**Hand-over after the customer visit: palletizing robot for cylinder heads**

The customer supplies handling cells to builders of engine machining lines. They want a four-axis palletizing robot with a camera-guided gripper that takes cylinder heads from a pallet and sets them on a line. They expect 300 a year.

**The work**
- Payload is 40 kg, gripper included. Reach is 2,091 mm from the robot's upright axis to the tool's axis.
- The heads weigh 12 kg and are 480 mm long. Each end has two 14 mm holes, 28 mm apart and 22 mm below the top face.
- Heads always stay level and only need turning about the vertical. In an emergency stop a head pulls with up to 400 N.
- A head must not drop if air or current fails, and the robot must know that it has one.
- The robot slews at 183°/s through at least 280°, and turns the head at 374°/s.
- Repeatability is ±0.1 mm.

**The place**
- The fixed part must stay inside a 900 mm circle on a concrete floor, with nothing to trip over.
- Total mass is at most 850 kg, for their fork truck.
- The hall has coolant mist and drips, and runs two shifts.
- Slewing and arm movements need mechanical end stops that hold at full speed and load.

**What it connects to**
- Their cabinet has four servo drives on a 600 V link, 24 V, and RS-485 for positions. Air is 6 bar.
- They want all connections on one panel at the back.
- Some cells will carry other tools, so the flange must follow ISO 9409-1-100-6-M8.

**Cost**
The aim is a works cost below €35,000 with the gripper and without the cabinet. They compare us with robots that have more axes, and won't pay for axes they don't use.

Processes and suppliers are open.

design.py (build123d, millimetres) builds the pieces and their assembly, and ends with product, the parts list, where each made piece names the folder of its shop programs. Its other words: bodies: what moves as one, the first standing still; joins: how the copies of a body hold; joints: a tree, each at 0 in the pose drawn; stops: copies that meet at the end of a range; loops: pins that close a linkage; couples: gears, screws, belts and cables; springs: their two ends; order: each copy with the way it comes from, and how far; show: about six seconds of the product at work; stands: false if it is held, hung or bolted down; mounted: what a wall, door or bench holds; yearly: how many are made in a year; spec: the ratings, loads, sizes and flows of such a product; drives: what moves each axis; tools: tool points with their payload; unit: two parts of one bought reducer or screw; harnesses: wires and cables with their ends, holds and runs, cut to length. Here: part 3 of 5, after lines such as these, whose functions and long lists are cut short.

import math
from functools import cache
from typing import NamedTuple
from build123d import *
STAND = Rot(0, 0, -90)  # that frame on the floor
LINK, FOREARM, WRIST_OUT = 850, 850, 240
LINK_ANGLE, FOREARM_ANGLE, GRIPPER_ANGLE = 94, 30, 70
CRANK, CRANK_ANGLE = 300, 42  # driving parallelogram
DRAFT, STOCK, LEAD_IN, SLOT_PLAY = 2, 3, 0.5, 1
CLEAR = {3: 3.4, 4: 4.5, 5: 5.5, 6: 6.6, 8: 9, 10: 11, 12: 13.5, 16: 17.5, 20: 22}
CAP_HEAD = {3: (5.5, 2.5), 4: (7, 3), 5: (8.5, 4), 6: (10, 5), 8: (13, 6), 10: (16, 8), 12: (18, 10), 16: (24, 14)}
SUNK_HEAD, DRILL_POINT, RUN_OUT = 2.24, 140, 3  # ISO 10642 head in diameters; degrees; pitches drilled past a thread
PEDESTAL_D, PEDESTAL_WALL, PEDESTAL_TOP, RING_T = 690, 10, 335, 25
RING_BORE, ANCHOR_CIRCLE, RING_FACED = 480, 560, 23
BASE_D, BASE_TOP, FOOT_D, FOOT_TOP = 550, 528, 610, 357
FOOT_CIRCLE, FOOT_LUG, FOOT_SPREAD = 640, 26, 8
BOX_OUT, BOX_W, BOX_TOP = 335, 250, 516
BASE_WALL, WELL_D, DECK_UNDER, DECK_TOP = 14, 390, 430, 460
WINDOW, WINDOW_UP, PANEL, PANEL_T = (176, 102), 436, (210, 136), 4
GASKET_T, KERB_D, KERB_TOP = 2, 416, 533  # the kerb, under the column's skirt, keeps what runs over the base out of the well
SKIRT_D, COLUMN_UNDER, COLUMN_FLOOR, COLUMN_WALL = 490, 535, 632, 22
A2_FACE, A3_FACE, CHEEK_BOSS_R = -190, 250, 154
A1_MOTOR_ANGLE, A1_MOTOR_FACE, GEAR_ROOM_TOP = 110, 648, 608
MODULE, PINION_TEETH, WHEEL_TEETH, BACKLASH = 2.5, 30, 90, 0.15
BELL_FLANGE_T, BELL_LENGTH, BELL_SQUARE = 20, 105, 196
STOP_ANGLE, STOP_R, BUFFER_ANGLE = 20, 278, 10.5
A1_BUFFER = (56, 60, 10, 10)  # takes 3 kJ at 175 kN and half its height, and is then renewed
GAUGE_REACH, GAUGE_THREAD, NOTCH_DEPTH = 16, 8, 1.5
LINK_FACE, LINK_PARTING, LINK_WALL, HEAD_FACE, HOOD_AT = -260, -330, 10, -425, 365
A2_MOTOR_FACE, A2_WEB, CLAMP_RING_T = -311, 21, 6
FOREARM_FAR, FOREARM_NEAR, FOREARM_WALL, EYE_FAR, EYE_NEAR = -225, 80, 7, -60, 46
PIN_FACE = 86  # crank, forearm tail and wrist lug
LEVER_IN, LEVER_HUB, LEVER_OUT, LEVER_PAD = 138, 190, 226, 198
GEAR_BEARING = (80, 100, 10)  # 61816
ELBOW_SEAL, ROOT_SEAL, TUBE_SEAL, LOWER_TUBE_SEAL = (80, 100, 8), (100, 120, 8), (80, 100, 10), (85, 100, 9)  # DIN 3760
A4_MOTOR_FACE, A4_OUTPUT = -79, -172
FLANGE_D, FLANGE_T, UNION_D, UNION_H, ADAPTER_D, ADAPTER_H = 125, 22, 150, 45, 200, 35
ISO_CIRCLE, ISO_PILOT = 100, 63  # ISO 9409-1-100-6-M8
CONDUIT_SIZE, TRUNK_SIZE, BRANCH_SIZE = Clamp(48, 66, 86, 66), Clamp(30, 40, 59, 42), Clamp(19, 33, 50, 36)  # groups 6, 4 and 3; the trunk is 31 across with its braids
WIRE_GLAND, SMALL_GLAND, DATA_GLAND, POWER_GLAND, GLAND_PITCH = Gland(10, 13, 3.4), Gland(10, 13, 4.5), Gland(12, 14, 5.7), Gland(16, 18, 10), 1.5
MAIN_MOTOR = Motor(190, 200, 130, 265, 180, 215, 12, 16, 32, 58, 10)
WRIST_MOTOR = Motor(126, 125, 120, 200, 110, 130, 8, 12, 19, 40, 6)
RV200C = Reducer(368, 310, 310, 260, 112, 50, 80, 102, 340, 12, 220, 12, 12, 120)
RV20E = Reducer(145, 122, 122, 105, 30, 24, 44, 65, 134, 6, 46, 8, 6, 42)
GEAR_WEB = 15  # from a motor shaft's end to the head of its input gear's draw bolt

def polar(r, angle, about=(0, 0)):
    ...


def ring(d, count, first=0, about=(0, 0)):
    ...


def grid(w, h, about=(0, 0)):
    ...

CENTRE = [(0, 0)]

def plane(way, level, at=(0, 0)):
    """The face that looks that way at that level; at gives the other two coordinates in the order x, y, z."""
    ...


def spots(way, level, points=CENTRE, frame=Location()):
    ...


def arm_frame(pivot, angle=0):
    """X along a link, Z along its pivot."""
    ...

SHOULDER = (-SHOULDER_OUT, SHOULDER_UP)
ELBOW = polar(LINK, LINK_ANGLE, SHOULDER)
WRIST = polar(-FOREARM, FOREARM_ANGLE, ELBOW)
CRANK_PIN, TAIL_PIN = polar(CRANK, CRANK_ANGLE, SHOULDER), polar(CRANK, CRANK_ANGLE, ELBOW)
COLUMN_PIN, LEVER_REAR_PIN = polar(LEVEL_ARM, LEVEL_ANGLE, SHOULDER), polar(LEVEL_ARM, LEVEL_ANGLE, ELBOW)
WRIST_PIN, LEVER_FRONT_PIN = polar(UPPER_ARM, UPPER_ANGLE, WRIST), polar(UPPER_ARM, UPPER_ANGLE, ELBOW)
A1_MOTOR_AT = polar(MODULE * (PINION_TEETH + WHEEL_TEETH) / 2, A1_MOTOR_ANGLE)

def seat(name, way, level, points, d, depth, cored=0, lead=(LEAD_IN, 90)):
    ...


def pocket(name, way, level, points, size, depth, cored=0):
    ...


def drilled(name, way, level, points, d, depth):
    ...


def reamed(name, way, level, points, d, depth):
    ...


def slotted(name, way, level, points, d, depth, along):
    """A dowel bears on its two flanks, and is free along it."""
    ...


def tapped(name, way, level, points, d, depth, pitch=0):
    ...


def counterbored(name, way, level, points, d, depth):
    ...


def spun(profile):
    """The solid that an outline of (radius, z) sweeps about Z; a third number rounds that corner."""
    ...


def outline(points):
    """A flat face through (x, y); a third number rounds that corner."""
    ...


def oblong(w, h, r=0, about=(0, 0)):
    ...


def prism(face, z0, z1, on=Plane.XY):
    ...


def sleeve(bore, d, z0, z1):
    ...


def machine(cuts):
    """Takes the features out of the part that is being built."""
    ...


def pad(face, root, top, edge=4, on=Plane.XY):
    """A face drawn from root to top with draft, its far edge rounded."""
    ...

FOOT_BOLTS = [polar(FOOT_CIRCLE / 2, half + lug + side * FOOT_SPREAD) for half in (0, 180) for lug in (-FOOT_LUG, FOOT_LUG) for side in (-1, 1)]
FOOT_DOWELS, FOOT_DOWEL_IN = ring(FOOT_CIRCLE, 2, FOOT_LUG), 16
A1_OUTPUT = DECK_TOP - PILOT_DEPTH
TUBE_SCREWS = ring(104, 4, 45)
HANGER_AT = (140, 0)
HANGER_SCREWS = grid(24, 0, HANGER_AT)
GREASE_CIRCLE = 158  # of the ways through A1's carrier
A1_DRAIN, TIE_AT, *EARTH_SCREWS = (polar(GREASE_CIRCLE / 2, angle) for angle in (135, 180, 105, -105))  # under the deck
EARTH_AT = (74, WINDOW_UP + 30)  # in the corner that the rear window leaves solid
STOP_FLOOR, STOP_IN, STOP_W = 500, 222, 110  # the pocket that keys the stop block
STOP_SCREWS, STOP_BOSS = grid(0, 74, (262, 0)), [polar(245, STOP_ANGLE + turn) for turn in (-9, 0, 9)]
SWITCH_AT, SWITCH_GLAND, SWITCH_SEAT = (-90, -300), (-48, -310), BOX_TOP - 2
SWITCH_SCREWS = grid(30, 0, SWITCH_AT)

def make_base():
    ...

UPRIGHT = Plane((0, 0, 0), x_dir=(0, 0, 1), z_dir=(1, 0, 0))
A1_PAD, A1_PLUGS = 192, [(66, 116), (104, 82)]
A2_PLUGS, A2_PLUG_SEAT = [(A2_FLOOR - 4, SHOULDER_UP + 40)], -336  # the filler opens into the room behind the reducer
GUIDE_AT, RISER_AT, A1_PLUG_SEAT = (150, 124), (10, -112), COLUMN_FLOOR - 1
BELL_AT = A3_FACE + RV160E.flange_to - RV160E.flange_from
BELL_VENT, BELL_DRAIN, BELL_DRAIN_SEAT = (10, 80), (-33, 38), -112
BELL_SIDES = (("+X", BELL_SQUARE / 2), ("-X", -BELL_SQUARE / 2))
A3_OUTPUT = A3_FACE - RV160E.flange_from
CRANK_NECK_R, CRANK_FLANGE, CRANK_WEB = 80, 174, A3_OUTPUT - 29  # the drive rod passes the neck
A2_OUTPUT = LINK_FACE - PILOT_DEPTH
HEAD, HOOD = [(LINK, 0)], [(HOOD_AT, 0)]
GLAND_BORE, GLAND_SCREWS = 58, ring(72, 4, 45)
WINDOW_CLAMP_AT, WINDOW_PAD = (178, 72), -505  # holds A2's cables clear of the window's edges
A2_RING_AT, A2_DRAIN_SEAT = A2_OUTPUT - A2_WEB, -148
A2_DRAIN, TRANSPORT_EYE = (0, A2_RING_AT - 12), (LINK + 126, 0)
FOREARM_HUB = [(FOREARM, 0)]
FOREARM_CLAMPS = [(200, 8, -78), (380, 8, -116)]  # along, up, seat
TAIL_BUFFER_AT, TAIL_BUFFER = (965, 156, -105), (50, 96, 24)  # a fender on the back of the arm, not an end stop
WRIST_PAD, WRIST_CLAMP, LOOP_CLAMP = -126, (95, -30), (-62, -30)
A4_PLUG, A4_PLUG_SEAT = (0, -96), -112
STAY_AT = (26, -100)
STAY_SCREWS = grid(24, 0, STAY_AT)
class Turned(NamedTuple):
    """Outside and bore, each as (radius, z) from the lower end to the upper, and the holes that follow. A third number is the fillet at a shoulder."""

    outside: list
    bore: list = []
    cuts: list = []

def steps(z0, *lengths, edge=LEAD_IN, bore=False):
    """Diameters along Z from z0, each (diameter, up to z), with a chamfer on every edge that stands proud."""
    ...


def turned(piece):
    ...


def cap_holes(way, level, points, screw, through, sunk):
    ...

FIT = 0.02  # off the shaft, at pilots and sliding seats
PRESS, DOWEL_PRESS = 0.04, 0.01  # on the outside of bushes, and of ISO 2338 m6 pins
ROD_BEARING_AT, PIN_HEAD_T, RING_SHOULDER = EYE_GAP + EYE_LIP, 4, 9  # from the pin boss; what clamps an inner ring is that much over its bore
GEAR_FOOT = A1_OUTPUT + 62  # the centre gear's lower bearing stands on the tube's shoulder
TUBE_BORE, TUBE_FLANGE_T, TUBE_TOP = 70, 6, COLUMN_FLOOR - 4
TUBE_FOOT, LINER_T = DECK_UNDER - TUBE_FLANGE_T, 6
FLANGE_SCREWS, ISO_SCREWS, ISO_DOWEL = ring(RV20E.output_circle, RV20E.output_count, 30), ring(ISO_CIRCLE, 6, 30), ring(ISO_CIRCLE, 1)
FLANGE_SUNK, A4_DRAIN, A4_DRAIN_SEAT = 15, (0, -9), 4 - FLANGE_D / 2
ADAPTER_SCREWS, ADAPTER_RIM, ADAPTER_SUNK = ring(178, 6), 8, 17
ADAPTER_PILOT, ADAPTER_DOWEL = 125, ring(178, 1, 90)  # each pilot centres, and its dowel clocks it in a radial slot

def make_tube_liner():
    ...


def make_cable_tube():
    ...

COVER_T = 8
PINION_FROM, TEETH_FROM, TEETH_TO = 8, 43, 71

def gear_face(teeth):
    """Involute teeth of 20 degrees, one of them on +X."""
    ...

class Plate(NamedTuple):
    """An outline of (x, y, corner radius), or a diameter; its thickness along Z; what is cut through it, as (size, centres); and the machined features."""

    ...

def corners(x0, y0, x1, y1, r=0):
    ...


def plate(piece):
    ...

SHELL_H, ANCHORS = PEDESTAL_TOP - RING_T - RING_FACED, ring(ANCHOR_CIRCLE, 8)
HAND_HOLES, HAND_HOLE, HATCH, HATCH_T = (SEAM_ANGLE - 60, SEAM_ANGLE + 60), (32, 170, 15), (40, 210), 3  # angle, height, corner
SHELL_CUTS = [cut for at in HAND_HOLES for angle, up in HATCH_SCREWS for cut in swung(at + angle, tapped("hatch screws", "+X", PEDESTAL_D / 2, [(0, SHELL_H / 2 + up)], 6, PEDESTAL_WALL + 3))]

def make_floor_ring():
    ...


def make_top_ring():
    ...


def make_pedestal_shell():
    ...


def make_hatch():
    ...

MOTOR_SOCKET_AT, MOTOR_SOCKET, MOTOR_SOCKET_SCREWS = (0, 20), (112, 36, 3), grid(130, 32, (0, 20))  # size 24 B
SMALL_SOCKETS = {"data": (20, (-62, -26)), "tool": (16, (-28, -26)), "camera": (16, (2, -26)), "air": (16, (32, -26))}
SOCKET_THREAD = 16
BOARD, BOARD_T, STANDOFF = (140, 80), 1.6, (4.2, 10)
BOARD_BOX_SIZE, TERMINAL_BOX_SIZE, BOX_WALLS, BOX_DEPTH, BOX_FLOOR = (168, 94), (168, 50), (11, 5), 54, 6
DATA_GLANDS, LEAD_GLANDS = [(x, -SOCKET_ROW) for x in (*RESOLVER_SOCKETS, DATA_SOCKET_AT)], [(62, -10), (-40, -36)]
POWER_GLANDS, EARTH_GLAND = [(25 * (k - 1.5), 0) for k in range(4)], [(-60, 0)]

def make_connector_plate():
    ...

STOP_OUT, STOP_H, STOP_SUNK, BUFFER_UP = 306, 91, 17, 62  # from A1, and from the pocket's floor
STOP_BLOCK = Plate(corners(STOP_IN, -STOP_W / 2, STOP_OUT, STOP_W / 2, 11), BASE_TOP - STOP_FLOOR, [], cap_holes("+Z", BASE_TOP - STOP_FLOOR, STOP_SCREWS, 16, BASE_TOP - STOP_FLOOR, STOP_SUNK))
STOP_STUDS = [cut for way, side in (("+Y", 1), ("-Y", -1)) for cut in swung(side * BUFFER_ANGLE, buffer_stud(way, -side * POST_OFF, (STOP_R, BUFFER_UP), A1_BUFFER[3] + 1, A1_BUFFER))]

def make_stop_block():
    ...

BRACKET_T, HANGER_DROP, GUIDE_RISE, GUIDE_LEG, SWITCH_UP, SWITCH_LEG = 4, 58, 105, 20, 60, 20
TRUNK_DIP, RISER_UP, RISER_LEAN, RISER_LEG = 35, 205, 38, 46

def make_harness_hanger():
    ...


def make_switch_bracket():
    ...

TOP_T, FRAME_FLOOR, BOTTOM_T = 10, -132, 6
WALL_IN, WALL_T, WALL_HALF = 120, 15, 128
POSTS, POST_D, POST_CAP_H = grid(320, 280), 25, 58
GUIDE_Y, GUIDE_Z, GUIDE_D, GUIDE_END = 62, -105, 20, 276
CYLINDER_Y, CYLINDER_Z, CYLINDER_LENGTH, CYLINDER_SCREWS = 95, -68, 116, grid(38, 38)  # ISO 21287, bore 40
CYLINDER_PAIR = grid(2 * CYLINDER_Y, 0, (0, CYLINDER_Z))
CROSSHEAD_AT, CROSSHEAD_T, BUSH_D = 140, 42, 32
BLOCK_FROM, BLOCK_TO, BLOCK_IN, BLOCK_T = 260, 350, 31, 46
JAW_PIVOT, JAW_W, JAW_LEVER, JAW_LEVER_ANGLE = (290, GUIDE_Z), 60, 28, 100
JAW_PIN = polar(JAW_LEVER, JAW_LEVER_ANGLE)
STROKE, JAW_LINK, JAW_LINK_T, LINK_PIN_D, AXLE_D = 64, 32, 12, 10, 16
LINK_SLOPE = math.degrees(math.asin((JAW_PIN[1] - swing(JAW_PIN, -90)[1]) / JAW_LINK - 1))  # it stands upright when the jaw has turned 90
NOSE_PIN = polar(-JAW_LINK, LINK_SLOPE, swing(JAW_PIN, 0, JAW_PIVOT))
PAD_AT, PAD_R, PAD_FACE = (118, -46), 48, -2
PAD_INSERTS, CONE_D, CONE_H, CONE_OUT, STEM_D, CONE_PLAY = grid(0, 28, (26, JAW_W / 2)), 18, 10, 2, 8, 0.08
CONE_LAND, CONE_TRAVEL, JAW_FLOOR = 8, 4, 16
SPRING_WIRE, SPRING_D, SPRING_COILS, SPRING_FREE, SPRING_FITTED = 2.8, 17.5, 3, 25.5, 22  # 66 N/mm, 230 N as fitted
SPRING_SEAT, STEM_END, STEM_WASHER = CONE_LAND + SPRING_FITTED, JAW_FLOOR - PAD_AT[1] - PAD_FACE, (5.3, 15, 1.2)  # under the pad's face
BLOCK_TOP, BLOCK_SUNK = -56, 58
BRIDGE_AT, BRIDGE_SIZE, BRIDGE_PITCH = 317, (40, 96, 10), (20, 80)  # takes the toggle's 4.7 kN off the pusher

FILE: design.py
BRIDGE_PLUGS, BRIDGE_PLUG_D = grid(13, 20, (-6, 0)), 8  # solid lubricant over the pusher's two lands
LIGHT_Y, LIGHT, LIGHT_SCREWS, CAMERA, CAMERA_SCREWS = 38, (220, 24, 24), grid(204, 0), (60, 44, 58), grid(50, 34)
VALVE_AT, VALVE, VALVE_SCREWS = 90, (50, 44, 70), grid(0, 30, (104, 0))
WALL_SCREWS = grid(2 * WALL_IN + WALL_T, 220) + grid(2 * WALL_IN + WALL_T, 0)
SET_SCREWS = grid(2 * WALL_IN + WALL_T, 2 * GUIDE_Y)
WALL_DOWELS = grid(2 * WALL_IN + WALL_T, 170)  # of each wall's two, one stands in a hole of the plate and the other in a slot
SENSOR_AT, SENSOR_FACE = 300, CROSSHEAD_AT + CROSSHEAD_T + STROKE + 3  # it switches as the link passes its dead centre
PART_SENSOR_AT = (42, 0)

FRAME_EDGE = [(x * u, y * v, r) for u, v in ((1, -1), (1, 1), (-1, 1), (-1, -1))
              for x, y, r in ((137, 112, 8), (176, 122, 12), (176, 156, 15), (138, 156, 12), (112, 132, 12))[:: u * v]]
TOP_PLATE = Plate(FRAME_EDGE, TOP_T, [(ADAPTER_PILOT - 3, CENTRE), (CLEAR[10], POSTS)],
                  [seat("adapter pilot", "+Z", TOP_T, CENTRE, ADAPTER_PILOT, TOP_T + 0.5, 100), slotted("adapter dowel", "+Z", TOP_T, ADAPTER_DOWEL, 8, TOP_T + 0.5, "Y"),
                   slotted("wall dowels", "+Z", TOP_T, WALL_DOWELS[1::2], 6, TOP_T + 0.5, "Y"), reamed("wall dowels", "+Z", TOP_T, WALL_DOWELS[::2], 6, TOP_T + 1),
                   tapped("adapter screws", "+Z", TOP_T, ADAPTER_SCREWS, 8, TOP_T + 3), drilled("wall screws", "+Z", TOP_T, WALL_SCREWS, CLEAR[6], TOP_T + 1), drilled("valve screws", "+Z", TOP_T, VALVE_SCREWS, CLEAR[4], TOP_T + 1)])
BOTTOM_PLATE = Plate(FRAME_EDGE, BOTTOM_T, [(36, CENTRE), ((186, 20, 8), grid(0, 2 * LIGHT_Y)), ((200, 50, 12), grid(0, 180)), ((58, 40, 10), grid(166, 0)), (12.4, [PART_SENSOR_AT]), (CLEAR[10], POSTS), (CLEAR[6], WALL_SCREWS + SET_SCREWS)],
                     [slotted("wall dowels", "+Z", BOTTOM_T, WALL_DOWELS[1::2], 6, BOTTOM_T + 0.5, "Y"), reamed("wall dowels", "+Z", BOTTOM_T, WALL_DOWELS[::2], 6, BOTTOM_T + 1),
                      drilled("camera and light screws", "+Z", BOTTOM_T, CAMERA_SCREWS + [(x, side * LIGHT_Y) for x, _ in LIGHT_SCREWS for side in (-1, 1)], CLEAR[4], BOTTOM_T + 1)])
GUIDES = grid(2 * GUIDE_Y, 0, (0, GUIDE_Z))
WALL_TAPS, WALL_PINS = ([(y, WALL_T / 2) for x, y in points if x > 0] for points in (WALL_SCREWS, WALL_DOWELS))
WALL_CYLINDER = [(y + u, z + v) for y, z in CYLINDER_PAIR for u, v in CYLINDER_SCREWS]
END_WALL = Plate(corners(-WALL_HALF, FRAME_FLOOR, WALL_HALF, -TOP_T), WALL_T, [], [
    pocket("window", "+Z", WALL_T, [(0, -56)], (110, 44, 12), WALL_T + 0.5), pocket("piston rods", "+Z", WALL_T, CYLINDER_PAIR, 30, WALL_T + 0.5),
    reamed("guide rods", "+Z", WALL_T, GUIDES, GUIDE_D, WALL_T + 1), *cap_holes("+Z", WALL_T, WALL_CYLINDER, 6, WALL_T, 6),
    tapped("top plate screws", "+Y", -TOP_T, WALL_TAPS, 6, 14), tapped("bottom plate screws", "-Y", FRAME_FLOOR, WALL_TAPS, 6, 14),
    reamed("dowels", "+Y", -TOP_T, WALL_PINS, 6, 10), reamed("dowels", "-Y", FRAME_FLOOR, WALL_PINS, 6, 10),
    tapped("set screws", "-Y", FRAME_FLOOR, grid(2 * GUIDE_Y, 0, (0, WALL_T / 2)), 6, 20)])
NOSE_W, NOSE_END, NOSE_UNDER, NOSE_TOP = 32, NOSE_PIN[0] + 11, NOSE_PIN[1] - 11, BLOCK_TOP - 0.05
PUSHER_FROM, PUSHER_PITCH, PUSHER_SUNK = CROSSHEAD_AT + CROSSHEAD_T, 18, 22
PUSHER_SCREWS = grid(PUSHER_PITCH, 0, (0, NOSE_PIN[1]))
PUSHER = Plate([(PUSHER_FROM, NOSE_UNDER, 1), (NOSE_END, NOSE_UNDER, 10), (NOSE_END, NOSE_TOP, 3), (PUSHER_FROM, NOSE_TOP, 1)], NOSE_W, [], [
    reamed("link pin", "+Z", NOSE_W, [NOSE_PIN], LINK_PIN_D, NOSE_W + 1), pocket("link slot", "+X", NOSE_END, [(NOSE_PIN[1], NOSE_W / 2)], (44, JAW_LINK_T + 1, 6), 24),
    tapped("screws", "-X", PUSHER_FROM, grid(0, PUSHER_PITCH, (NOSE_PIN[1], NOSE_W / 2)), 6, 18)])
BRIDGE = Plate(corners(-BRIDGE_SIZE[0] / 2, -BRIDGE_SIZE[1] / 2, BRIDGE_SIZE[0] / 2, BRIDGE_SIZE[1] / 2, 4), BRIDGE_SIZE[2], [], [
    drilled("screw holes", "+Z", BRIDGE_SIZE[2], grid(*BRIDGE_PITCH), CLEAR[6], BRIDGE_SIZE[2] + 1), reamed("lubricant plugs", "+Z", BRIDGE_SIZE[2], BRIDGE_PLUGS, BRIDGE_PLUG_D, BRIDGE_SIZE[2] + 1)])
CROSSHEAD_SIDE = [(84, -128, 22), (111, -80, 12), (111, -54, 12), (74, -38, 16), (42, -38, 10), (26, -54, 12)]
CROSSHEAD = Plate(CROSSHEAD_SIDE + [(-y, z, r) for y, z, r in CROSSHEAD_SIDE[::-1]], CROSSHEAD_T, [], [
    seat("ball bushes", "+Z", CROSSHEAD_T, GUIDES, BUSH_D, CROSSHEAD_T + 0.5), *cap_holes("+Z", CROSSHEAD_T, CYLINDER_PAIR, 8, CROSSHEAD_T, 24),
    *cap_holes("-Z", 0, PUSHER_SCREWS, 6, CROSSHEAD_T, PUSHER_SUNK)])
JAW = Plate([(-17, -24, 17), (40, -24, 12), (54, -36, 6), (185, -36, 10), (185, 50, 12), (70, 50, 8), (54, 39, 12), (-17, 39, 11)], JAW_W, [], [
    pocket("pad seat", "+Z", JAW_W, [PAD_AT], 2 * PAD_R + 0.1, JAW_W + 0.5), reamed("axle bushes", "+Z", JAW_W, CENTRE, AXLE_D + 2, JAW_W + 1), reamed("link pin", "+Z", JAW_W, [JAW_PIN], LINK_PIN_D, JAW_W + 1),
    pocket("link slot", "-X", -17, [(32, JAW_W / 2)], (44, JAW_LINK_T + 3, 4), 25), pocket("lightening", "+Y", 50, [(96, JAW_W / 2)], (152, JAW_W - 14, 12), 50 - JAW_FLOOR),
    drilled("stems of the cones", "+Y", JAW_FLOOR, [(PAD_AT[0] + x, z) for x, z in PAD_INSERTS], STEM_D + 1, 27), drilled("pad screws", "+Y", JAW_FLOOR, grid(0, 26, (PAD_AT[0], JAW_W / 2)), CLEAR[8], 16)])
JAW_PAD = Plate([(-PAD_R, PAD_FACE), (PAD_R, PAD_FACE), (PAD_R, PAD_R, PAD_R - 0.1), (-PAD_R, PAD_R, PAD_R - 0.1)], JAW_W, [], [
    tapped("pad screws", "+Y", PAD_R, grid(0, 26, (0, JAW_W / 2)), 8, 24),
    seat("cones and springs", "-Y", PAD_FACE, PAD_INSERTS, CONE_D, SPRING_SEAT), reamed("stems", "-Y", PAD_FACE + SPRING_SEAT, PAD_INSERTS, STEM_D, 16)])
PAD_INSERT = Turned([*steps(-STEM_END, (STEM_D - CONE_PLAY, CONE_TRAVEL - SPRING_SEAT), (11.4, -CONE_LAND), (CONE_D - CONE_PLAY, CONE_OUT))[:-2],
                     ((CONE_D - CONE_PLAY) / 2, CONE_OUT), (CONE_D / 2 - CONE_H * math.tan(math.radians(30)), CONE_OUT + CONE_H)], [], [tapped("retaining screw", "-Z", -STEM_END, CENTRE, 5, 13)])
LINK_EYES = grid(JAW_LINK, 0)
LINK_BAR = Plate(corners(-JAW_LINK / 2 - 10, -10, JAW_LINK / 2 + 10, 10, 9.5), JAW_LINK_T, [], [reamed("eye bushes", "+Z", JAW_LINK_T, LINK_EYES, LINK_PIN_D + 2, JAW_LINK_T + 1)])
POST = Turned(steps(FRAME_FLOOR, (POST_D, -TOP_T)), [], [tapped("foot", "-Z", FRAME_FLOOR, CENTRE, 10, 20), tapped("stud", "+Z", -TOP_T, CENTRE, 10, 20)])
POST_CAP = Turned([(14.5, 0), (15, 0.5), (15, 38), (11, 44), (8, 44), (8, POST_CAP_H - 3), (5, POST_CAP_H)], [], [tapped("stud", "-Z", 0, CENTRE, 10, 20)])
GUIDE_ROD = Turned(steps(-GUIDE_END, (GUIDE_D - FIT, GUIDE_END), edge=1), [], [tapped("block screw", way, side * GUIDE_END, CENTRE, 8, 20) for way, side in (("+Z", 1), ("-Z", -1))])


def pivot_block(hand):
    """hand 1: the block whose face toward the jaw is at z = 0; -1: its mirror image."""
    inner, way = (0, "-Z") if hand > 0 else (BLOCK_T, "+Z")
    rod = [(GUIDE_Z, inner + hand * (GUIDE_Y - BLOCK_IN))]
    return Plate(corners(BLOCK_FROM, FRAME_FLOOR, BLOCK_TO, BLOCK_TOP, 6), BLOCK_T, [], [
        reamed("jaw axle", way, inner, [JAW_PIVOT], AXLE_D, 15), seat("guide rod", "-X", BLOCK_FROM, rod, GUIDE_D, GUIDE_END - BLOCK_FROM),
        *cap_holes("+X", BLOCK_TO, rod, 8, BLOCK_TO - GUIDE_END, BLOCK_SUNK), tapped("bridge screws", "+Y", BLOCK_TOP, grid(BRIDGE_PITCH[0], 0, (BRIDGE_AT, inner + hand * (BRIDGE_PITCH[1] / 2 - BLOCK_IN))), 6, 18),
        *[tapped("sensor screws", "+Y", BLOCK_TOP, grid(20, 0, (SENSOR_AT, rod[0][1])), 4, 11)] * (hand < 0)])


def make_top_plate():
    return plate(TOP_PLATE)


def make_bottom_plate():
    return plate(BOTTOM_PLATE)


def make_end_wall():
    return plate(END_WALL)


def make_crosshead():
    return plate(CROSSHEAD)


def make_pusher():
    return plate(PUSHER)


def make_bridge():
    return plate(BRIDGE)


def make_right_pivot_block():
    return plate(pivot_block(1))


def make_left_pivot_block():
    return plate(pivot_block(-1))


def make_jaw():
    return plate(JAW)


def make_jaw_pad():
    return plate(JAW_PAD)


def make_pad_insert():
    return turned(PAD_INSERT)


def make_cone_spring():
    with BuildPart() as spring:
        add(spun(sleeve(SPRING_D - 2 * SPRING_WIRE, SPRING_D, 0, SPRING_FITTED)))
    return spring.part

def make_jaw_link():
    return plate(LINK_BAR)


def make_post():
    return turned(POST)


def make_post_cap():
    return turned(POST_CAP)


def make_guide_rod():
    return turned(GUIDE_ROD)


# ======== Bought units
def rod_of(d, z0, z1, on=Plane.XY):
    return on * spun(sleeve(0, d, z0, z1))


def hexagon(across):
    return outline(ring(across / math.cos(math.radians(30)), 6))


def octagon(side, corner):
    return outline([p for k in range(4) for p in (polar(1, 90 * k),) for p in [(p[0] * side / 2 - p[1] * s * (side / 2 - corner), p[1] * side / 2 + p[0] * s * (side / 2 - corner), 5) for s in (-1, 1)]])


@cache
def make_ring(bore, d, width):
    with BuildPart() as part:
        add(spun(sleeve(bore, d, 0, width)))
    return part.part


@cache
def make_bearing_ring(size, outer):
    """One ring of a bearing; the rolling elements go with the inner one."""
    bore, d, width = size
    r = bore / 2 + 0.17 * (d - bore) + 0.1 * outer
    track, edge = r + 0.12 * (d - bore), 0.25 * width - 0.1 * outer
    race = [(r, 0), (r, edge), (track, edge), (track, width - edge), (r, width - edge), (r, width)]
    with BuildPart() as part:
        add(spun([*race, *steps(0, (d if outer else bore, width), edge=(d - bore) / 30, bore=not outer)[::-1]]))
    return part.part


@cache
def make_shaft_seal(size):
    bore, d, width = size
    with BuildPart() as seal:
        add(spun([(bore / 2 + 3, 0), (d / 2 + PRESS, 0), (d / 2 + PRESS, width), (d / 2 - 2, width), (d / 2 - 2, 2), (bore / 2 + 4, 2), (bore / 2 + 2, width - 2), (bore / 2, width - 3)]))
    return seal.part


@cache
def make_o_ring(bore, cord):
    with BuildPart() as o_ring:
        Torus((bore + cord) / 2, cord / 2)
    return o_ring.part


# ---- Servo motors: flange at z = 0, shaft along +Z
SOCKET_D, PLUG_LENGTH = 23, 60
TIE_BOLTS = ring(164, 4, 45)  # on a main motor's rear shield
MAIN_SOCKETS = [((-25, 82, z), (-1, 0, 0)) for z in (-216, -250)]  # mouth and way out: power, resolver
WRIST_SOCKETS = [((0, 86, z), (0, 1, 0)) for z in (-148, -184)]


def motor_room(m):
    """Diameters of stator and rotor, of brake and resolver, and of the bearings."""
    return round(m.square * 0.79), round(m.square * 0.47), m.rear_square - 30, 2 * m.shaft + 8


@cache
def make_motor_housing(m):
    stator, _, rear, bearing = motor_room(m)
    screws, corner, shield = ring(m.circle, 4, 45), m.square * 0.075, m.body - m.square / 6
    with BuildPart() as housing:
        add(prism(octagon(m.square, corner), -m.flange, 0))
        add(prism(octagon(m.square - 6, corner), -shield, -m.flange))
        add(prism(octagon(m.square, corner), -m.body, -shield))
        add(pad(octagon(m.rear_square + 4, m.rear_square * 0.27), -m.body, -m.length, 3))
        add([prism(oblong(4 * m.screw, 4 * m.screw, m.screw, polar(m.circle / 2 + 1.35 * m.screw, 45 + 90 * k)), -m.length, -m.flange) for k in range(4)], mode=Mode.SUBTRACT)
        add([rod_of(m.pilot - FIT, 0, 4), rod_of(36, -m.length - 16, -m.length)])
        for mouth, out in MAIN_SOCKETS if m == MAIN_MOTOR else WRIST_SOCKETS:
            add(rod_of(SOCKET_D, -32, 0, Plane(mouth, z_dir=out)))
            if out[0]:
                add(prism(oblong(30, 28, 4), 55, mouth[1] + 14, plane("+Y", 0, (mouth[0] + 40, mouth[2]))))
        add(spun([(0, 5), (bearing / 4 + 3, 5), (bearing / 4 + 3, -2), (bearing / 2, -2), (bearing / 2, -20), (stator / 2, -20), (stator / 2, 20 - m.body), (bearing / 2, 20 - m.body),
                  (bearing / 2, -m.body), (rear / 2, -m.body), (rear / 2, 5 - m.length), (0, 5 - m.length)]), mode=Mode.SUBTRACT)
        machine([counterbored("screw holes", "+Z", 0, screws, CLEAR[m.screw], m.flange), *[counterbored("tie bolts", "-Z", -m.body, TIE_BOLTS, 8, 13)] * (m == MAIN_MOTOR)])
    return housing.part


def sockets(m):
    return [Plane(mouth, z_dir=out) for mouth, out in (MAIN_SOCKETS if m == MAIN_MOTOR else WRIST_SOCKETS)]


def make_motor_plug():
    with BuildPart() as plug:
        add(spun([(0, 0), (SOCKET_D / 2, 0), (SOCKET_D / 2, -10), *steps(-10, (28, 12), (24, 44), (26, 54), (18, PLUG_LENGTH)), (0, PLUG_LENGTH)]))
    return plug.part


def rotor_cuts(m):
    return [tapped("shaft end", "+Z", m.shaft_length, CENTRE, 10 if m == MAIN_MOTOR else 6, m.shaft * 0.75)]


@cache
def make_motor_rotor(m):
    _, magnets, _, bearing = motor_room(m)
    with BuildPart() as rotor:
        add(spun([(0, 8 - m.length), *steps(8 - m.length, (bearing / 2, 40 - m.body), (magnets, -40), (bearing / 2 + 4, PINION_FROM), (m.shaft, m.shaft_length)), (0, m.shaft_length)]))
        add(prism(oblong(m.key - FIT, m.shaft_length - 16, m.key / 2 - 0.1, (0, m.shaft_length / 2 + 4)), m.shaft / 4, m.shaft / 2 + m.key * 0.3, Plane.YZ))  # DIN 6885 key
        machine(rotor_cuts(m))
    return rotor.part


def motor_insides(m):
    """Stator, brake, resolver and the two bearings: each ring with its place along the shaft."""
    stator, magnets, rear, bearing = motor_room(m)
    return {"stator": (make_ring(magnets + 2, stator, m.body - 50), 25 - m.body), "brake": (make_ring(bearing / 2 + 1, rear, 32), -m.body - 32),
            "resolver": (make_ring(bearing / 2 + 1, rear, 16), 8 - m.length), "front bearing": (make_ring(bearing / 2 + 4.1, bearing, 17), -19), "rear bearing": (make_ring(bearing / 2 + 0.1, bearing, 17), 1 - m.body)}


# ---- Cycloidal reducers: output face at z = 0, the unit behind it along -Z
O_RING_CORD, O_RING_GROOVE = 3, (2.4, 4)  # depth, width


def o_ring_at(r):
    return -r.flange_to - 10


@cache
def make_reducer_case(r):
    waist, groove, back = r.waist, o_ring_at(r), r.back_d / 2 - FIT / 2
    outside = [(r.front_d / 2 - FIT / 2, -12), (r.front_d / 2 - FIT / 2, -r.flange_from), (r.flange_d / 2, -r.flange_from), (r.flange_d / 2, -r.flange_to), (back, -r.flange_to),
               *[(back - deep * O_RING_GROOVE[0], groove + side * O_RING_GROOVE[1] / 2) for deep, side in ((0, 1), (1, 1), (1, -1), (0, -1))], (back, 1 - r.length), (back - 1, -r.length)]
    inside = [(waist + 14, -r.length), (waist + 14, 24 - r.length), (waist + 1, 24 - r.length), (waist + 1, -30), (waist + 14, -30), (waist + 14, -18), (r.output_d / 2 + 0.2, -17), (r.output_d / 2 + 0.2, -12)]
    with BuildPart() as case:
        add(spun(outside + inside))
        machine([counterbored("screw holes", "+Z", -r.flange_from, ring(r.case_circle, r.case_count), CLEAR[r.case_screw], r.flange_to - r.flange_from)])
    return case.part


def main_bearings(r):
    """The angular contact pair: one ring, and its two places."""
    return make_ring(2 * r.waist + 0.1, 2 * r.waist + 28, 12), (Pos(0, 0, -30), Pos(0, 0, 12 - r.length))


def carrier_cuts(r, through=False):
    points = ring(r.output_circle, r.output_count, 30 if r == RV20E else 15)
    return [counterbored("through bolts", "+Z", 0, points, 13, r.length) if through else tapped("output screws", "+Z", 0, points, r.output_screw, 2 * r.output_screw)]


@cache
def make_reducer_carrier(r, through=False):
    waist, out = r.waist, r.output_d / 2 - FIT / 2
    bore, grease = [(r.bore / 2, -r.length), (r.bore / 2, 0)], ring(r.bore, 2)
    if r == RV200C:
        bore, grease = [(r.bore / 2, -r.length), (r.bore / 2, -14), (TUBE_SEAL[1] / 2, -14), (TUBE_SEAL[1] / 2, 0)], ring(GREASE_CIRCLE, 4, 45)
    with BuildPart() as carrier:
        add(spun([(out - 0.5, 0), (out, -0.5), (out, -16), (waist + 6, -16), (waist + 6, -17.95), (waist, -17.95), (waist, 11.95 - r.length), (waist + 6, 11.95 - r.length), (waist + 6, -r.length), *bore]))
        machine([*carrier_cuts(r, through), counterbored("way of the grease through the gearing", "+Z", 0, grease, r.output_screw, r.length)])
    return carrier.part


@cache
def make_input_gear(m, r, length):
    """The reducer's input gear, keyed to the motor's shaft and drawn against its shoulder."""
    bolt = rotor_cuts(m)[0].size
    with BuildPart() as gear:
        add(spun([(0, PINION_FROM), *steps(PINION_FROM, (r.bore - 2, length - 16), (r.bore - 0.2, length)), (0, length)]))
        add([rod_of(CLEAR[bolt], 0, length), rod_of(CAP_HEAD[bolt][0] + 2, m.shaft_length + GEAR_WEB, length)], mode=Mode.SUBTRACT)
        add([rod_of(m.shaft + FIT, 0, m.shaft_length + 2), prism(oblong(m.shaft / 2 + m.key / 3, m.key, 0, (m.shaft / 4 + m.key / 6, 0)), 0, m.shaft_length)], mode=Mode.SUBTRACT)
    return gear.part


WHEEL_FROM, WHEEL_TO = A1_MOTOR_FACE - TEETH_TO + 1, A1_MOTOR_FACE - TEETH_FROM - 2


def make_centre_gear():
    bore, seat_r, w = GEAR_BEARING[0] / 2 + 6, (GEAR_BEARING[1] - FIT) / 2, GEAR_BEARING[2]
    with BuildPart() as gear:
        add(prism(gear_face(WHEEL_TEETH), WHEEL_FROM, WHEEL_TO))
        add(rod_of(RV200C.bore - 2, GEAR_FOOT, WHEEL_FROM))
        add(spun([(0, GEAR_FOOT), (seat_r, GEAR_FOOT), (seat_r, GEAR_FOOT + w), (bore, GEAR_FOOT + w), (bore, WHEEL_TO - w), (seat_r, WHEEL_TO - w), (seat_r, WHEEL_TO), (0, WHEEL_TO)]), mode=Mode.SUBTRACT)
    return gear.part


# ---- Rotary feed-through for air, 24 V and Ethernet; z = 0 on the tool flange
UNION_RING, STAY_T = (118, -37, -3), 5
UNION_SOCKETS = {name: (-155, y, -3) for name, y in (("air", 46), ("tool", 26), ("camera", 6))}
FLANGE_FACE = A4_OUTPUT - FLANGE_T


def make_union_rotor():
    d, low, high = UNION_RING
    with BuildPart() as rotor:
        add(spun([(0, 5), (ISO_PILOT / 2 - FIT, 5), (ISO_PILOT / 2 - FIT, 0), (FLANGE_D / 2, 0), (FLANGE_D / 2, high + 0.1), (d / 2, high + 0.1), (d / 2, low - 0.1), (UNION_D / 2 - 3, low - 0.1),
                  (UNION_D / 2 - 3, -UNION_H), (ISO_PILOT / 2, -UNION_H), (ISO_PILOT / 2, 6 - UNION_H), (0, 6 - UNION_H)]))
        machine([counterbored("through bolts", "+Z", 0, ISO_SCREWS, CLEAR[8], UNION_H), slotted("dowel of the flange", "+Z", 0, ISO_DOWEL, 8, 10, "X"), counterbored("dowel", "-Z", -UNION_H, ISO_DOWEL, 8, 10)])
    return rotor.part


def make_union_stator():
    d, low, high = UNION_RING
    y, z = STAY_AT[0], STAY_AT[1] - FLANGE_FACE
    with BuildPart() as stator:
        add(spun(sleeve(d + 0.2, UNION_D, low, high)))
        add(prism(outline(corners(-167, y - 32, -61, y + 32, 4)), high - 20, high))
        add(prism(outline(corners(y - 21, high - 5, y + 21, z + 9, 4)), WRIST_PAD - STAY_T, WRIST_PAD, Plane.YZ))
        machine([counterbored("stay screws", "+X", WRIST_PAD, [(u, v - FLANGE_FACE) for u, v in STAY_SCREWS], CLEAR[6], STAY_T)])
    return stator.part


# ---- Gripper units
BARREL, STROKE_SENSOR_AT, STROKE_SENSOR, STROKE_SENSOR_PITCH = 54, (10, -55), (10, 96, 8), 50
CYLINDER_CUTS = [tapped("face screws", "+Z", 0, CYLINDER_SCREWS, 6, 16), tapped("slot nuts", "+Y", BARREL / 2, grid(0, STROKE_SENSOR_PITCH, STROKE_SENSOR_AT), 3, 5)]
CYLINDER_PORTS = [(39, 0, -10), (39, 0, 10 - CYLINDER_LENGTH)]
PISTON_OUT = CROSSHEAD_AT - WALL_IN
PISTON_CUTS = [tapped("rod end", "+Z", PISTON_OUT, CENTRE, 8, 16)]
CAMERA_CUTS = [tapped("face screws", "-Z", 0, CAMERA_SCREWS, 4, 8)]
LIGHT_CUTS = [tapped("face screws", "-Z", 0, LIGHT_SCREWS, 4, 8)]
VALVE_CUTS = [tapped("top screws", "+Z", -TOP_T, VALVE_SCREWS, 4, 8)]
PISTON_BACK, PISTON_T = 14 - CYLINDER_LENGTH, 14


def make_cylinder_barrel():
    with BuildPart() as barrel:
        add(prism(oblong(BARREL, BARREL, 7), -CYLINDER_LENGTH, 0))
        add([rod_of(12, -13, 0, Plane(port, z_dir=(1, 0, 0))) for port in CYLINDER_PORTS])
        add([rod_of(40, PISTON_BACK, PISTON_BACK + PISTON_T + STROKE), rod_of(16.1, PISTON_BACK, 0)], mode=Mode.SUBTRACT)
        machine(CYLINDER_CUTS)
    return barrel.part


def make_cylinder_piston():
    with BuildPart() as piston:
        add([rod_of(39.9, PISTON_BACK, PISTON_BACK + PISTON_T), rod_of(16, PISTON_BACK, PISTON_OUT)])
        machine(PISTON_CUTS)
    return piston.part


def make_camera():
    with BuildPart() as camera:
        add(prism(oblong(*CAMERA[:2], 4), 0, CAMERA[2]))
        machine([*CAMERA_CUTS, counterbored("C-mount", "-Z", 0, CENTRE, 25.4, 6)])
    return camera.part


def make_lens():
    with BuildPart() as lens:
        add(spun([(0, -76), (12, -76), *steps(-79, (33, -68), (28, -60), (47, -12), (34, 0), (25.4, 4)), (0, 4)]))
    return lens.part


def make_light_bar():
    with BuildPart() as light:
        add(prism(oblong(*LIGHT[:2], 2), 0, LIGHT[2]))
        machine([*LIGHT_CUTS, counterbored("six lenses", "-Z", 0, [(30 * k - 75, 0) for k in range(6)], 19, 2)])
    return light.part


def make_valve_terminal():
    with BuildPart() as valve:
        add(prism(oblong(*VALVE[:2], 3, (VALVE_AT, 0)), -TOP_T - VALVE[2], -TOP_T))
        machine(VALVE_CUTS)
    return valve.part


SENSOR_LEAD, SENSOR_WAY = (-28, 14, 30), (-math.cos(math.radians(25)), 0, math.sin(math.radians(25)))


def make_jaw_sensor():
    with BuildPart() as sensor:
        add([prism(outline(corners(SENSOR_FACE - SENSOR_AT, -13, 16, 13, 3)), 0, 8), prism(oblong(10, 20, 2), 0, 26), rod_of(12, -28, 0, Plane(SENSOR_LEAD, z_dir=SENSOR_WAY))])
        machine([counterbored("screw holes", "+Z", 8, grid(20, 0), CLEAR[4], 8)])
    return sensor.part


def make_stroke_sensor():
    with BuildPart() as sensor:
        add(prism(oblong(*STROKE_SENSOR[:2], 2), 0, STROKE_SENSOR[2]))
        machine([counterbored("screw holes", "+Z", STROKE_SENSOR[2], grid(0, STROKE_SENSOR_PITCH), CLEAR[3], STROKE_SENSOR[2])])
    return sensor.part


PART_SENSOR_H = 26


def make_part_sensor():
    with BuildPart() as sensor:
        add([rod_of(12, -13, PART_SENSOR_H), prism(hexagon(17), 0, 4)])
    return sensor.part


# ---- Small bought parts
SWITCH_CUTS = [tapped("back screws", "-Z", 0, grid(0, 26), 5, 12)]
SWITCH_LEAD = (40, 8, 20)
SWITCH_REACH = 35  # the column's stop lug passes 4 from the edge of its face and 9 from the middle


def make_reference_switch():
    with BuildPart() as switch:
        add([prism(outline(corners(-48, -20, 30, 20, 5)), 0, 40), rod_of(12, -12, 0, Plane(SWITCH_LEAD, z_dir=(1, 0, 0))), prism(oblong(34, 50, 8, (-4, 32)), 4, 36), rod_of(28, -SWITCH_REACH, 4).moved(Pos(-4, 40))])
        machine(SWITCH_CUTS)
    return switch.part


# A slit rubber star grips the cables at each end of a conduit
STAR_BORES, STAR_LENGTH, STAR_RIB, STAR_IN_CLAMP, STAR_IN_GLAND = (22, 17), 12, (52, 4), 9, -3


@cache
def make_cable_star(bore):
    with BuildPart() as star:
        add([spun(sleeve(bore, d, -length / 2, length / 2)) for d, length in ((CONDUIT_SIZE.bore, STAR_LENGTH), STAR_RIB)])
    return star.part


@cache
def make_clamp_half(c):
    """Half of a DIN 3015 clamp on z = 0; what it holds runs along X."""
    with BuildPart() as half:
        add(prism(oblong(30, c.length, 3), 0, c.height / 2))
        add(rod_of(c.bore, -20, 20, Plane((0, 0, c.height / 2), z_dir=(1, 0, 0))), mode=Mode.SUBTRACT)
        if c == CONDUIT_SIZE:
            add([rod_of(STAR_RIB[0], -STAR_RIB[1] / 2, STAR_RIB[1] / 2, plane("+X", side * STAR_IN_CLAMP, (0, c.height / 2))) for side in (-1, 1)], mode=Mode.SUBTRACT)
        machine([counterbored("screw holes", "-Z", 0, grid(0, c.pitch), CLEAR[6], c.height)])
    return half.part


def make_tie_mount():
    with BuildPart() as mount:
        add(prism(outline(corners(-22, -8, 8, 8, 3)), 0, 7))
        add(prism(outline(corners(-17, -9, -11, 9)), 0, 3), mode=Mode.SUBTRACT)
        machine(cap_holes("+Z", 7, CENTRE, 6, 7, 7 - BRACKET_T))
    return mount.part


def make_zeroing_gauge():
    """Its sprung feeler pin has 8 of travel, and is drawn at rest as one with the cartridge"""
    with BuildPart() as gauge:
        add([spun([(0, 4 - GAUGE_REACH), (1.5, 6.6 - GAUGE_REACH), (1.5, -GAUGE_THREAD), (4, -GAUGE_THREAD), (4, 0), (5.5, 0), (5.5, 14, 1), (0, 14)]), prism(hexagon(12), 0, 4)])
    return gauge.part


def make_grease_nipple():
    with BuildPart() as nipple:
        add([spun([(1, -8), (6, -8), (6, 5), (2.4, 9), (3.25, 11.5), (2, 14), (1, 14)]), prism(hexagon(13), 0, 4) - rod_of(2, 0, 4)])
    return nipple.part


CONDUIT_BORE, GLAND_T = 36, 6


def make_conduit_gland():
    """One half: the two close round the laid harness, and the bore that they enter keeps them shut."""
    with BuildPart() as gland:
        add(spun([*steps(-10, (GLAND_BORE - 0.2, 0), (84, GLAND_T), (60, 22), edge=1), *steps(-10, (CONDUIT_SIZE.bore, 22), edge=1, bore=True)[::-1]]))
        add(rod_of(STAR_RIB[0], -STAR_RIB[1] / 2, STAR_RIB[1] / 2, Plane.XY.offset(STAR_IN_GLAND)), mode=Mode.SUBTRACT)
        machine([counterbored("screw holes", "+Z", GLAND_T, GLAND_SCREWS, CLEAR[5], GLAND_T)])
        split(bisect_by=Plane.XZ)
    return gland.part


@cache
def make_cable_gland(g):
    with BuildPart() as gland:
        add([rod_of(g.thread, -8, 0), prism(hexagon(g.across), 0, 4), rod_of(g.across - 1, 4, g.thread + 6)])
        add(rod_of(g.bore, -8, g.thread + 6), mode=Mode.SUBTRACT)
    return gland.part


def make_standoff():
    return turned(Turned([(STANDOFF[0] / 2, 0), (STANDOFF[0] / 2, STANDOFF[1])], [(0, 3), (1.5, 3), (1.5, STANDOFF[1])]))


def make_tail_buffer():
    with BuildPart() as buffer:
        add(pad(oblong(*TAIL_BUFFER[:2], 10), 0, TAIL_BUFFER[2], 7))
        machine(cap_holes("+Z", TAIL_BUFFER[2], grid(0, 60), 6, TAIL_BUFFER[2], TAIL_BUFFER[2] - 8))
    return buffer.part


def make_motor_socket():
    with BuildPart() as socket:
        add([prism(oblong(140, 43, 4), 0, 5), prism(oblong(118, 40, 6), 0, 29), prism(oblong(MOTOR_SOCKET[0] - 1, MOTOR_SOCKET[1] - 1, 3), -14, 0)])
        machine([pocket("mouth", "+Z", 29, CENTRE, (108, 32, 4), 18), counterbored("screw holes", "+Z", 5, grid(130, 32), CLEAR[4], 5)])
    return socket.part


@cache
def make_panel_socket(d):
    with BuildPart() as socket:
        add([rod_of(d, -SOCKET_THREAD, 20), prism(hexagon(d + 5), 0, 5)])
        machine([counterbored("mouth", "+Z", 20, CENTRE, d - 5, 12)])
    return socket.part


@cache
def make_nut(d, across, height):
    with BuildPart() as nut:
        add(prism(hexagon(across), 0, height))
        add(spun([(d / 2, 0), (across / 2, 0), (across * 0.58, across * 0.06), (across * 0.58, height - across * 0.06), (across / 2, height), (d / 2, height)]), mode=Mode.INTERSECT)
    return nut.part


@cache
def make_studded(d, height, thread, length, hollow=0):
    """A round part on z = 0 with a threaded stud under it: buffer, foot or plug."""
    with BuildPart() as part:
        add(spun([(0, -length), (thread / 2, -length), (thread / 2, 0), (d / 2, 0), (d / 2, height, min(height / 5, 5)), (0, height)]))
        if hollow:
            add(prism(hexagon(hollow), height - 5, height), mode=Mode.SUBTRACT)
    return part.part


@cache
def make_screw(standard, d, length):
    tip = [(0, -length), (d / 2 - min(0.6, 0.12 * d), -length), (d / 2, min(0.6, 0.12 * d) - length)]
    head, key = CAP_HEAD[d]
    top, profile = {
        "ISO4762": (d, [(d / 2, 0), (head / 2, 0), (head / 2, 0.9 * d), (head / 2 - 0.09 * d, d)]),
        "ISO10642": (0, [(d / 2, (1 - SUNK_HEAD) * d / 2), (SUNK_HEAD * d / 2, 0)]),
        "ISO4017": (0, [(d / 2, 0)]),
        "ISO4026": (0, [(d / 2, 0)]),
    }[standard]
    with BuildPart() as screw:
        add(spun([*tip, *profile, (0, top)]))
        if standard == "ISO4017":
            add(prism(hexagon(head), 0, 0.625 * d))
        else:
            add(prism(hexagon(key if top else d / 2), top - 0.5 * d, top), mode=Mode.SUBTRACT)
    return screw.part


@cache
def make_dowel(d, length, over=DOWEL_PRESS):
    return turned(Turned(steps(0, (d + over, length), edge=d / 10)))


def make_diamond_dowel():
    """Its upper end bears only across X."""
    with BuildPart() as dowel:
        add(make_dowel(12, 30))
        add([prism(outline([(side, -7), (side * 8, -7), (side * 8, 7), (side, 7), (side * 5, 0)]), 16, 31) for side in (-1, 1)], mode=Mode.SUBTRACT)
    return dowel.part


# ======== Where the pieces stand
LINK_ARM_AT, FOREARM_AT, CRANK_AT, LEVER_AT = arm_frame(SHOULDER, LINK_ANGLE), arm_frame(WRIST, FOREARM_ANGLE), arm_frame(SHOULDER, CRANK_ANGLE), arm_frame(ELBOW)
HEAD_AT, FORK_AT, BELL = arm_frame(ELBOW, LINK_ANGLE), arm_frame(WRIST), arm_frame(SHOULDER) * Pos(0, 0, BELL_AT)
WRIST_AT = STAND * Pos(0, WRIST[0] - WRIST_OUT, WRIST[1])
FLANGE_AT = WRIST_AT * Pos(0, 0, A4_OUTPUT) * Rot(0, 0, GRIPPER_ANGLE)
UNION_AT, GRIPPER = WRIST_AT * Pos(0, 0, FLANGE_FACE), FLANGE_AT * Pos(0, 0, -FLANGE_T - UNION_H - ADAPTER_H)
HALVES = [GRIPPER, GRIPPER * Rot(0, 0, 180)]


def on(way, level, at=(0, 0)):
    return plane(way, level, at).location


def each(frames, way, level, points=CENTRE):
    return [place for frame in frames for place in spots(way, level, points, frame)]


MOTORS = [STAND * Pos(*A1_MOTOR_AT, A1_MOTOR_FACE) * Rot(0, 180, 0), LINK_ARM_AT * Pos(0, 0, A2_MOTOR_FACE) * Rot(0, 0, -90), BELL * Pos(0, 0, BELL_LENGTH) * Rot(0, 180, 0)]
A4_MOTOR = WRIST_AT * on("-Z", A4_MOTOR_FACE)
A1_ROTOR = STAND * Pos(*A1_MOTOR_AT) * Rot(0, 0, A1_MOTOR_ANGLE + 180 / PINION_TEETH) * on("-Z", A1_MOTOR_FACE)
PLUGS = [frame * socket.location for frame, m in zip([*MOTORS, A4_MOTOR], [MAIN_MOTOR] * 3 + [WRIST_MOTOR]) for socket in sockets(m)]
A1_CASE, A4_CASE = STAND * Rot(0, 0, A1_MOTOR_ANGLE + 15) * on("-Z", A1_OUTPUT), WRIST_AT * on("-Z", A4_OUTPUT)
SHOULDER_CASES = [arm_frame(SHOULDER) * on("-Z", level) for level in (A2_OUTPUT, A3_OUTPUT)]
PIVOTS = [arm_frame(CRANK_PIN, LINK_ANGLE) * on("+Z", PIN_FACE), arm_frame(TAIL_PIN, LINK_ANGLE) * on("+Z", PIN_FACE),
          arm_frame(COLUMN_PIN, LINK_ANGLE) * on("+Z", A3_FACE), arm_frame(LEVER_REAR_PIN, LINK_ANGLE) * on("+Z", LEVER_OUT),
          arm_frame(WRIST_PIN, FOREARM_ANGLE) * on("+Z", PIN_FACE), arm_frame(LEVER_FRONT_PIN, FOREARM_ANGLE) * on("-Z", LEVER_IN)]
HUB_FACES = [FOREARM_AT * on(way, level, *FOREARM_HUB) for way, level in (("-Z", FOREARM_FAR), ("+Z", FOREARM_NEAR))]
EYE_FACES = [FORK_AT * on("-Z", EYE_FAR), FORK_AT * on("+Z", EYE_NEAR)]
COVER_AT = HEAD_AT * on("-Z", HEAD_FACE)
GLANDS = [LINK_ARM_AT * on("+Z", LINK_FACE, *HOOD), COVER_AT * on("+Z", COVER_T)]
STOP = STAND * Rot(0, 0, STOP_ANGLE) * Pos(0, 0, STOP_FLOOR)
HATCHES = [STAND * Rot(0, 0, at) * Pos(0, 0, RING_T + SHELL_H / 2) for at in HAND_HOLES]
EARTH_STUD, TOOTHED_T, TERMINAL_T = STAND * on("+Y", BOX_OUT, EARTH_AT), 1, 1
REAR_PANEL, FRONT_PANEL = (STAND * on(way, side * (BOX_OUT + GASKET_T), (0, WINDOW_UP)) for way, side in (("+Y", 1), ("-Y", -1)))
REAR_BOX, FRONT_BOX = REAR_PANEL * on("+Z", -GASKET_T - BOX_DEPTH, MOTOR_SOCKET_AT), FRONT_PANEL * on("+Z", -GASKET_T - BOX_DEPTH)
POWER_ENTRIES, DATA_ENTRIES = spots("-Z", 0, POWER_GLANDS, REAR_BOX), spots("-Z", 0, DATA_GLANDS, FRONT_BOX)
SWITCH_ENTRIES = [STAND * on("+Z", SWITCH_SEAT, SWITCH_GLAND), FRONT_BOX * on("-Z", 0, LEAD_GLANDS[0])]
WIRE_ENTRIES = [FRONT_BOX * on("-Z", 0, LEAD_GLANDS[1]), REAR_BOX * on("-Z", 0, *EARTH_GLAND)]
BOARD_AT = FRONT_PANEL * on("-Z", PANEL_T - STANDOFF[1])
SWITCH_FOOT = STAND * Pos(*SWITCH_AT, SWITCH_SEAT) * Rot(0, 0, -90)
SWITCH = SWITCH_FOOT * Pos(SWITCH_LEG, 0, SWITCH_UP) * UPRIGHT.location
TRUNK_CLAMP = STAND * on("+Y", -TRUNK_SIZE.height / 2, (HANGER_AT[0], DECK_UNDER - HANGER_DROP)) * Rot(0, 0, TRUNK_DIP)
BRANCH_CLAMP = STAND * on("-Y", GUIDE_AT[1] - GUIDE_LEG, (GUIDE_AT[0], COLUMN_FLOOR + GUIDE_RISE))
CONDUIT_CLAMPS = [STAND * on("+X", RISER_AT[0] - RISER_LEG + BRACKET_T, (RISER_AT[1], COLUMN_FLOOR + RISER_UP)) * Rot(0, 0, 90 + RISER_LEAN),
                  *[FOREARM_AT * on("-Z", z, (x, y)) for x, y, z in FOREARM_CLAMPS[::-1]]]
STARS = [CONDUIT_CLAMPS[0] * on("+X", -STAR_IN_CLAMP, (0, CONDUIT_SIZE.height / 2)), *each(GLANDS, "+Z", STAR_IN_GLAND), CONDUIT_CLAMPS[2] * on("+X", -STAR_IN_CLAMP, (0, CONDUIT_SIZE.height / 2))]
WINDOW_CLAMP = LINK_ARM_AT * on("-Z", WINDOW_PAD, WINDOW_CLAMP_AT) * Rot(0, 0, 90)
WRIST_ENTRY, WRIST_LOOP = spots("-X", WRIST_PAD, [WRIST_CLAMP, LOOP_CLAMP], WRIST_AT)
JAWS = each(HALVES, "-Y", JAW_W / 2, [JAW_PIVOT])
CONES = each(each(JAWS, "+Z", 0, [PAD_AT]), "-Y", PAD_FACE, PAD_INSERTS)
BRIDGES = each(HALVES, "+Z", BLOCK_TOP, [(BRIDGE_AT, 0)])
SENSOR = HALVES[1] * Pos(SENSOR_AT, GUIDE_Y, BLOCK_TOP)
LIGHTS = each(HALVES, "+Z", FRAME_FLOOR, [(0, LIGHT_Y)])
CYLINDERS = [half * on("+X", WALL_IN, at) * Rot(0, 0, turn) for half in HALVES for at, turn in zip(CYLINDER_PAIR, (0, 180))]
STROKE_SENSORS = each(CYLINDERS[::2], "+Y", BARREL / 2, [STROKE_SENSOR_AT])
LINK_PINS = [NOSE_PIN, polar(JAW_LINK, LINK_SLOPE, NOSE_PIN)]


def put(piece, places):
    return [place * piece for place in places]


def screws(d, length, places, standard="ISO4762"):
    return put(make_screw(standard, d, length), places)


def clamps(c, frames):
    return put(make_clamp_half(c), [frame * half for frame in frames for half in (on("+Z", 0), on("-Z", c.height))])


def over(c, *frames):
    """The places of a clamp's screws or nuts on its top."""
    return each(frames, "+Z", c.height, grid(0, c.pitch))


def behind(c, *frames):
    """The same behind its bracket."""
    return each(frames, "-Z", -BRACKET_T, grid(0, c.pitch))


def inside(m, name, frames):
    piece, z = motor_insides(m)[name]
    return put(piece, each(frames, "+Z", z))


def bearing_pair(r, frames):
    piece, places = main_bearings(r)
    return put(piece, [frame * place for frame in frames for place in places])


def o_ring_bore(r):
    return round(r.back_d - 2 * O_RING_GROOVE[0])


def o_rings(r, frames):
    return put(make_o_ring(o_ring_bore(r), O_RING_CORD), each(frames, "+Z", o_ring_at(r)))


if __name__ == "__main__":
    gear_bearings = [Pos(0, 0, GEAR_FOOT), Pos(0, 0, WHEEL_TO - GEAR_BEARING[2])]
    drive_bearings = each(PIVOTS[:2], "+Z", ROD_BEARING_AT)
    pivot_bearings = each(PIVOTS[2:], "+Z", ROD_BEARING_AT) + each(EYE_FACES, "-Z", 0)
    fillers = [*spots("+Z", A1_PLUG_SEAT, A1_PLUGS, STAND), *spots("-Y", A2_PLUG_SEAT, A2_PLUGS, STAND), CRANK_AT * on("-Z", CRANK_WEB + STOCK), BELL * on(*BELL_SIDES[1], BELL_VENT), WRIST_AT * on("-Y", A4_PLUG_SEAT, A4_PLUG)]
    drains = [STAND * on("-Z", DECK_UNDER, A1_DRAIN), LINK_ARM_AT * on("-X", A2_DRAIN_SEAT, A2_DRAIN), FLANGE_AT * on("-X", A4_DRAIN_SEAT, A4_DRAIN), BELL * on("-Y", BELL_DRAIN_SEAT, BELL_DRAIN)]
    assembly = Compound(children=[
        STAND * make_floor_ring(),  # Floor ring-1
        STAND * Pos(0, 0, RING_T) * make_pedestal_shell(),  # Pedestal shell-1
        STAND * Pos(0, 0, PEDESTAL_TOP - RING_FACED) * make_top_ring(),  # Top ring-1

        *put(make_hatch(), HATCHES),  # Hatch
        *screws(6, 12, each([STAND * Pos(0, 0, RING_T) * cut.places[0] for cut in SHELL_CUTS], "+Z", HATCH_T)),  # Hatch screw
        STAND * on("+Z", PEDESTAL_TOP - FOOT_DOWEL_IN, FOOT_DOWELS[0]) * make_dowel(12, 30),  # Foot dowel-1
        STAND * on("+Z", PEDESTAL_TOP - FOOT_DOWEL_IN, FOOT_DOWELS[1]) * Rot(0, 0, FOOT_LUG) * make_diamond_dowel(),  # Diamond dowel-1
        STAND * make_base(),  # Base-1
        *put(make_ring(17, 30, 3), spots("+Z", FOOT_TOP, FOOT_BOLTS, STAND)),  # Foot washer
        *screws(16, 50, spots("+Z", FOOT_TOP + 3, FOOT_BOLTS, STAND), "ISO4017"),  # Foot bolt
        STAND * make_cable_tube(),  # Cable tube-1
        *put(make_tube_liner(), [on("+Z", TUBE_TOP), on("-Z", TUBE_FOOT)]),  # Tube liner
        *screws(6, 16, spots("-Z", DECK_UNDER - TUBE_FLANGE_T, TUBE_SCREWS, STAND)),  # Tube screw
        on("+Z", A1_OUTPUT + 2) * make_shaft_seal(LOWER_TUBE_SEAL),  # Lower tube seal-1
        on("-Z", GEAR_ROOM_TOP + TUBE_SEAL[2] + 1) * make_shaft_seal(TUBE_SEAL),  # Upper tube seal-1
        STAND * on("-Z", DECK_UNDER, HANGER_AT) * Rot(0, 0, 90) * make_harness_hanger(),  # Harness hanger-1
        STAND * on("-Z", DECK_UNDER, TIE_AT) * make_tie_mount(),  # Tie mount-1
        *screws(6, 14, spots("-Z", DECK_UNDER - BRACKET_T, [*HANGER_SCREWS, TIE_AT], STAND)),  # Hanger screw
        *clamps(TRUNK_SIZE, [TRUNK_CLAMP]),  # Trunk clamp
        *screws(6, 55, over(TRUNK_SIZE, TRUNK_CLAMP) + behind(BRANCH_SIZE, BRANCH_CLAMP)),  # Clamp bolt
        *put(make_nut(6, 10, 5.2), behind(TRUNK_SIZE, TRUNK_CLAMP) + behind(CONDUIT_SIZE, CONDUIT_CLAMPS[0]) + over(BRANCH_SIZE, BRANCH_CLAMP)),  # Clamp nut
        STOP * make_stop_block(),  # Stop block-1
        *screws(16, 40, spots("+Z", STOP_BLOCK.thickness - STOP_SUNK, STOP_SCREWS, STOP)),  # Stop screw
        *put(make_studded(*A1_BUFFER), [STOP * cut.places[0] for cut in STOP_STUDS]),  # A1 buffer
        SWITCH_FOOT * make_switch_bracket(),  # Switch bracket-1
        *screws(6, 14, spots("+Z", SWITCH_SEAT + BRACKET_T, SWITCH_SCREWS, STAND)),  # Switch bracket screw
        SWITCH * make_reference_switch(),  # Reference switch-1
        *screws(5, 12, spots("-Z", -BRACKET_T, SWITCH_CUTS[0].points, SWITCH)),  # Switch screw
        *put(make_cable_gland(SMALL_GLAND), SWITCH_ENTRIES),  # Switch gland
        REAR_PANEL * make_connector_plate(),  # Connector plate-1
        REAR_PANEL * on("+Z", PANEL_T, MOTOR_SOCKET_AT) * make_motor_socket(),  # Motor socket-1
        *screws(4, 10, spots("+Z", PANEL_T + 5, MOTOR_SOCKET_SCREWS, REAR_PANEL)),  # Socket screw
        REAR_PANEL * on("+Z", PANEL_T, SMALL_SOCKETS["data"][1]) * make_panel_socket(20),  # Data socket-1
        REAR_PANEL * on("+Z", PANEL_T, SMALL_SOCKETS["tool"][1]) * make_panel_socket(16),  # Tool socket-1
        REAR_PANEL * on("+Z", PANEL_T, SMALL_SOCKETS["camera"][1]) * make_panel_socket(16),  # Camera socket-1
        REAR_PANEL * on("+Z", PANEL_T, SMALL_SOCKETS["air"][1]) * make_panel_socket(16),  # Air socket-1
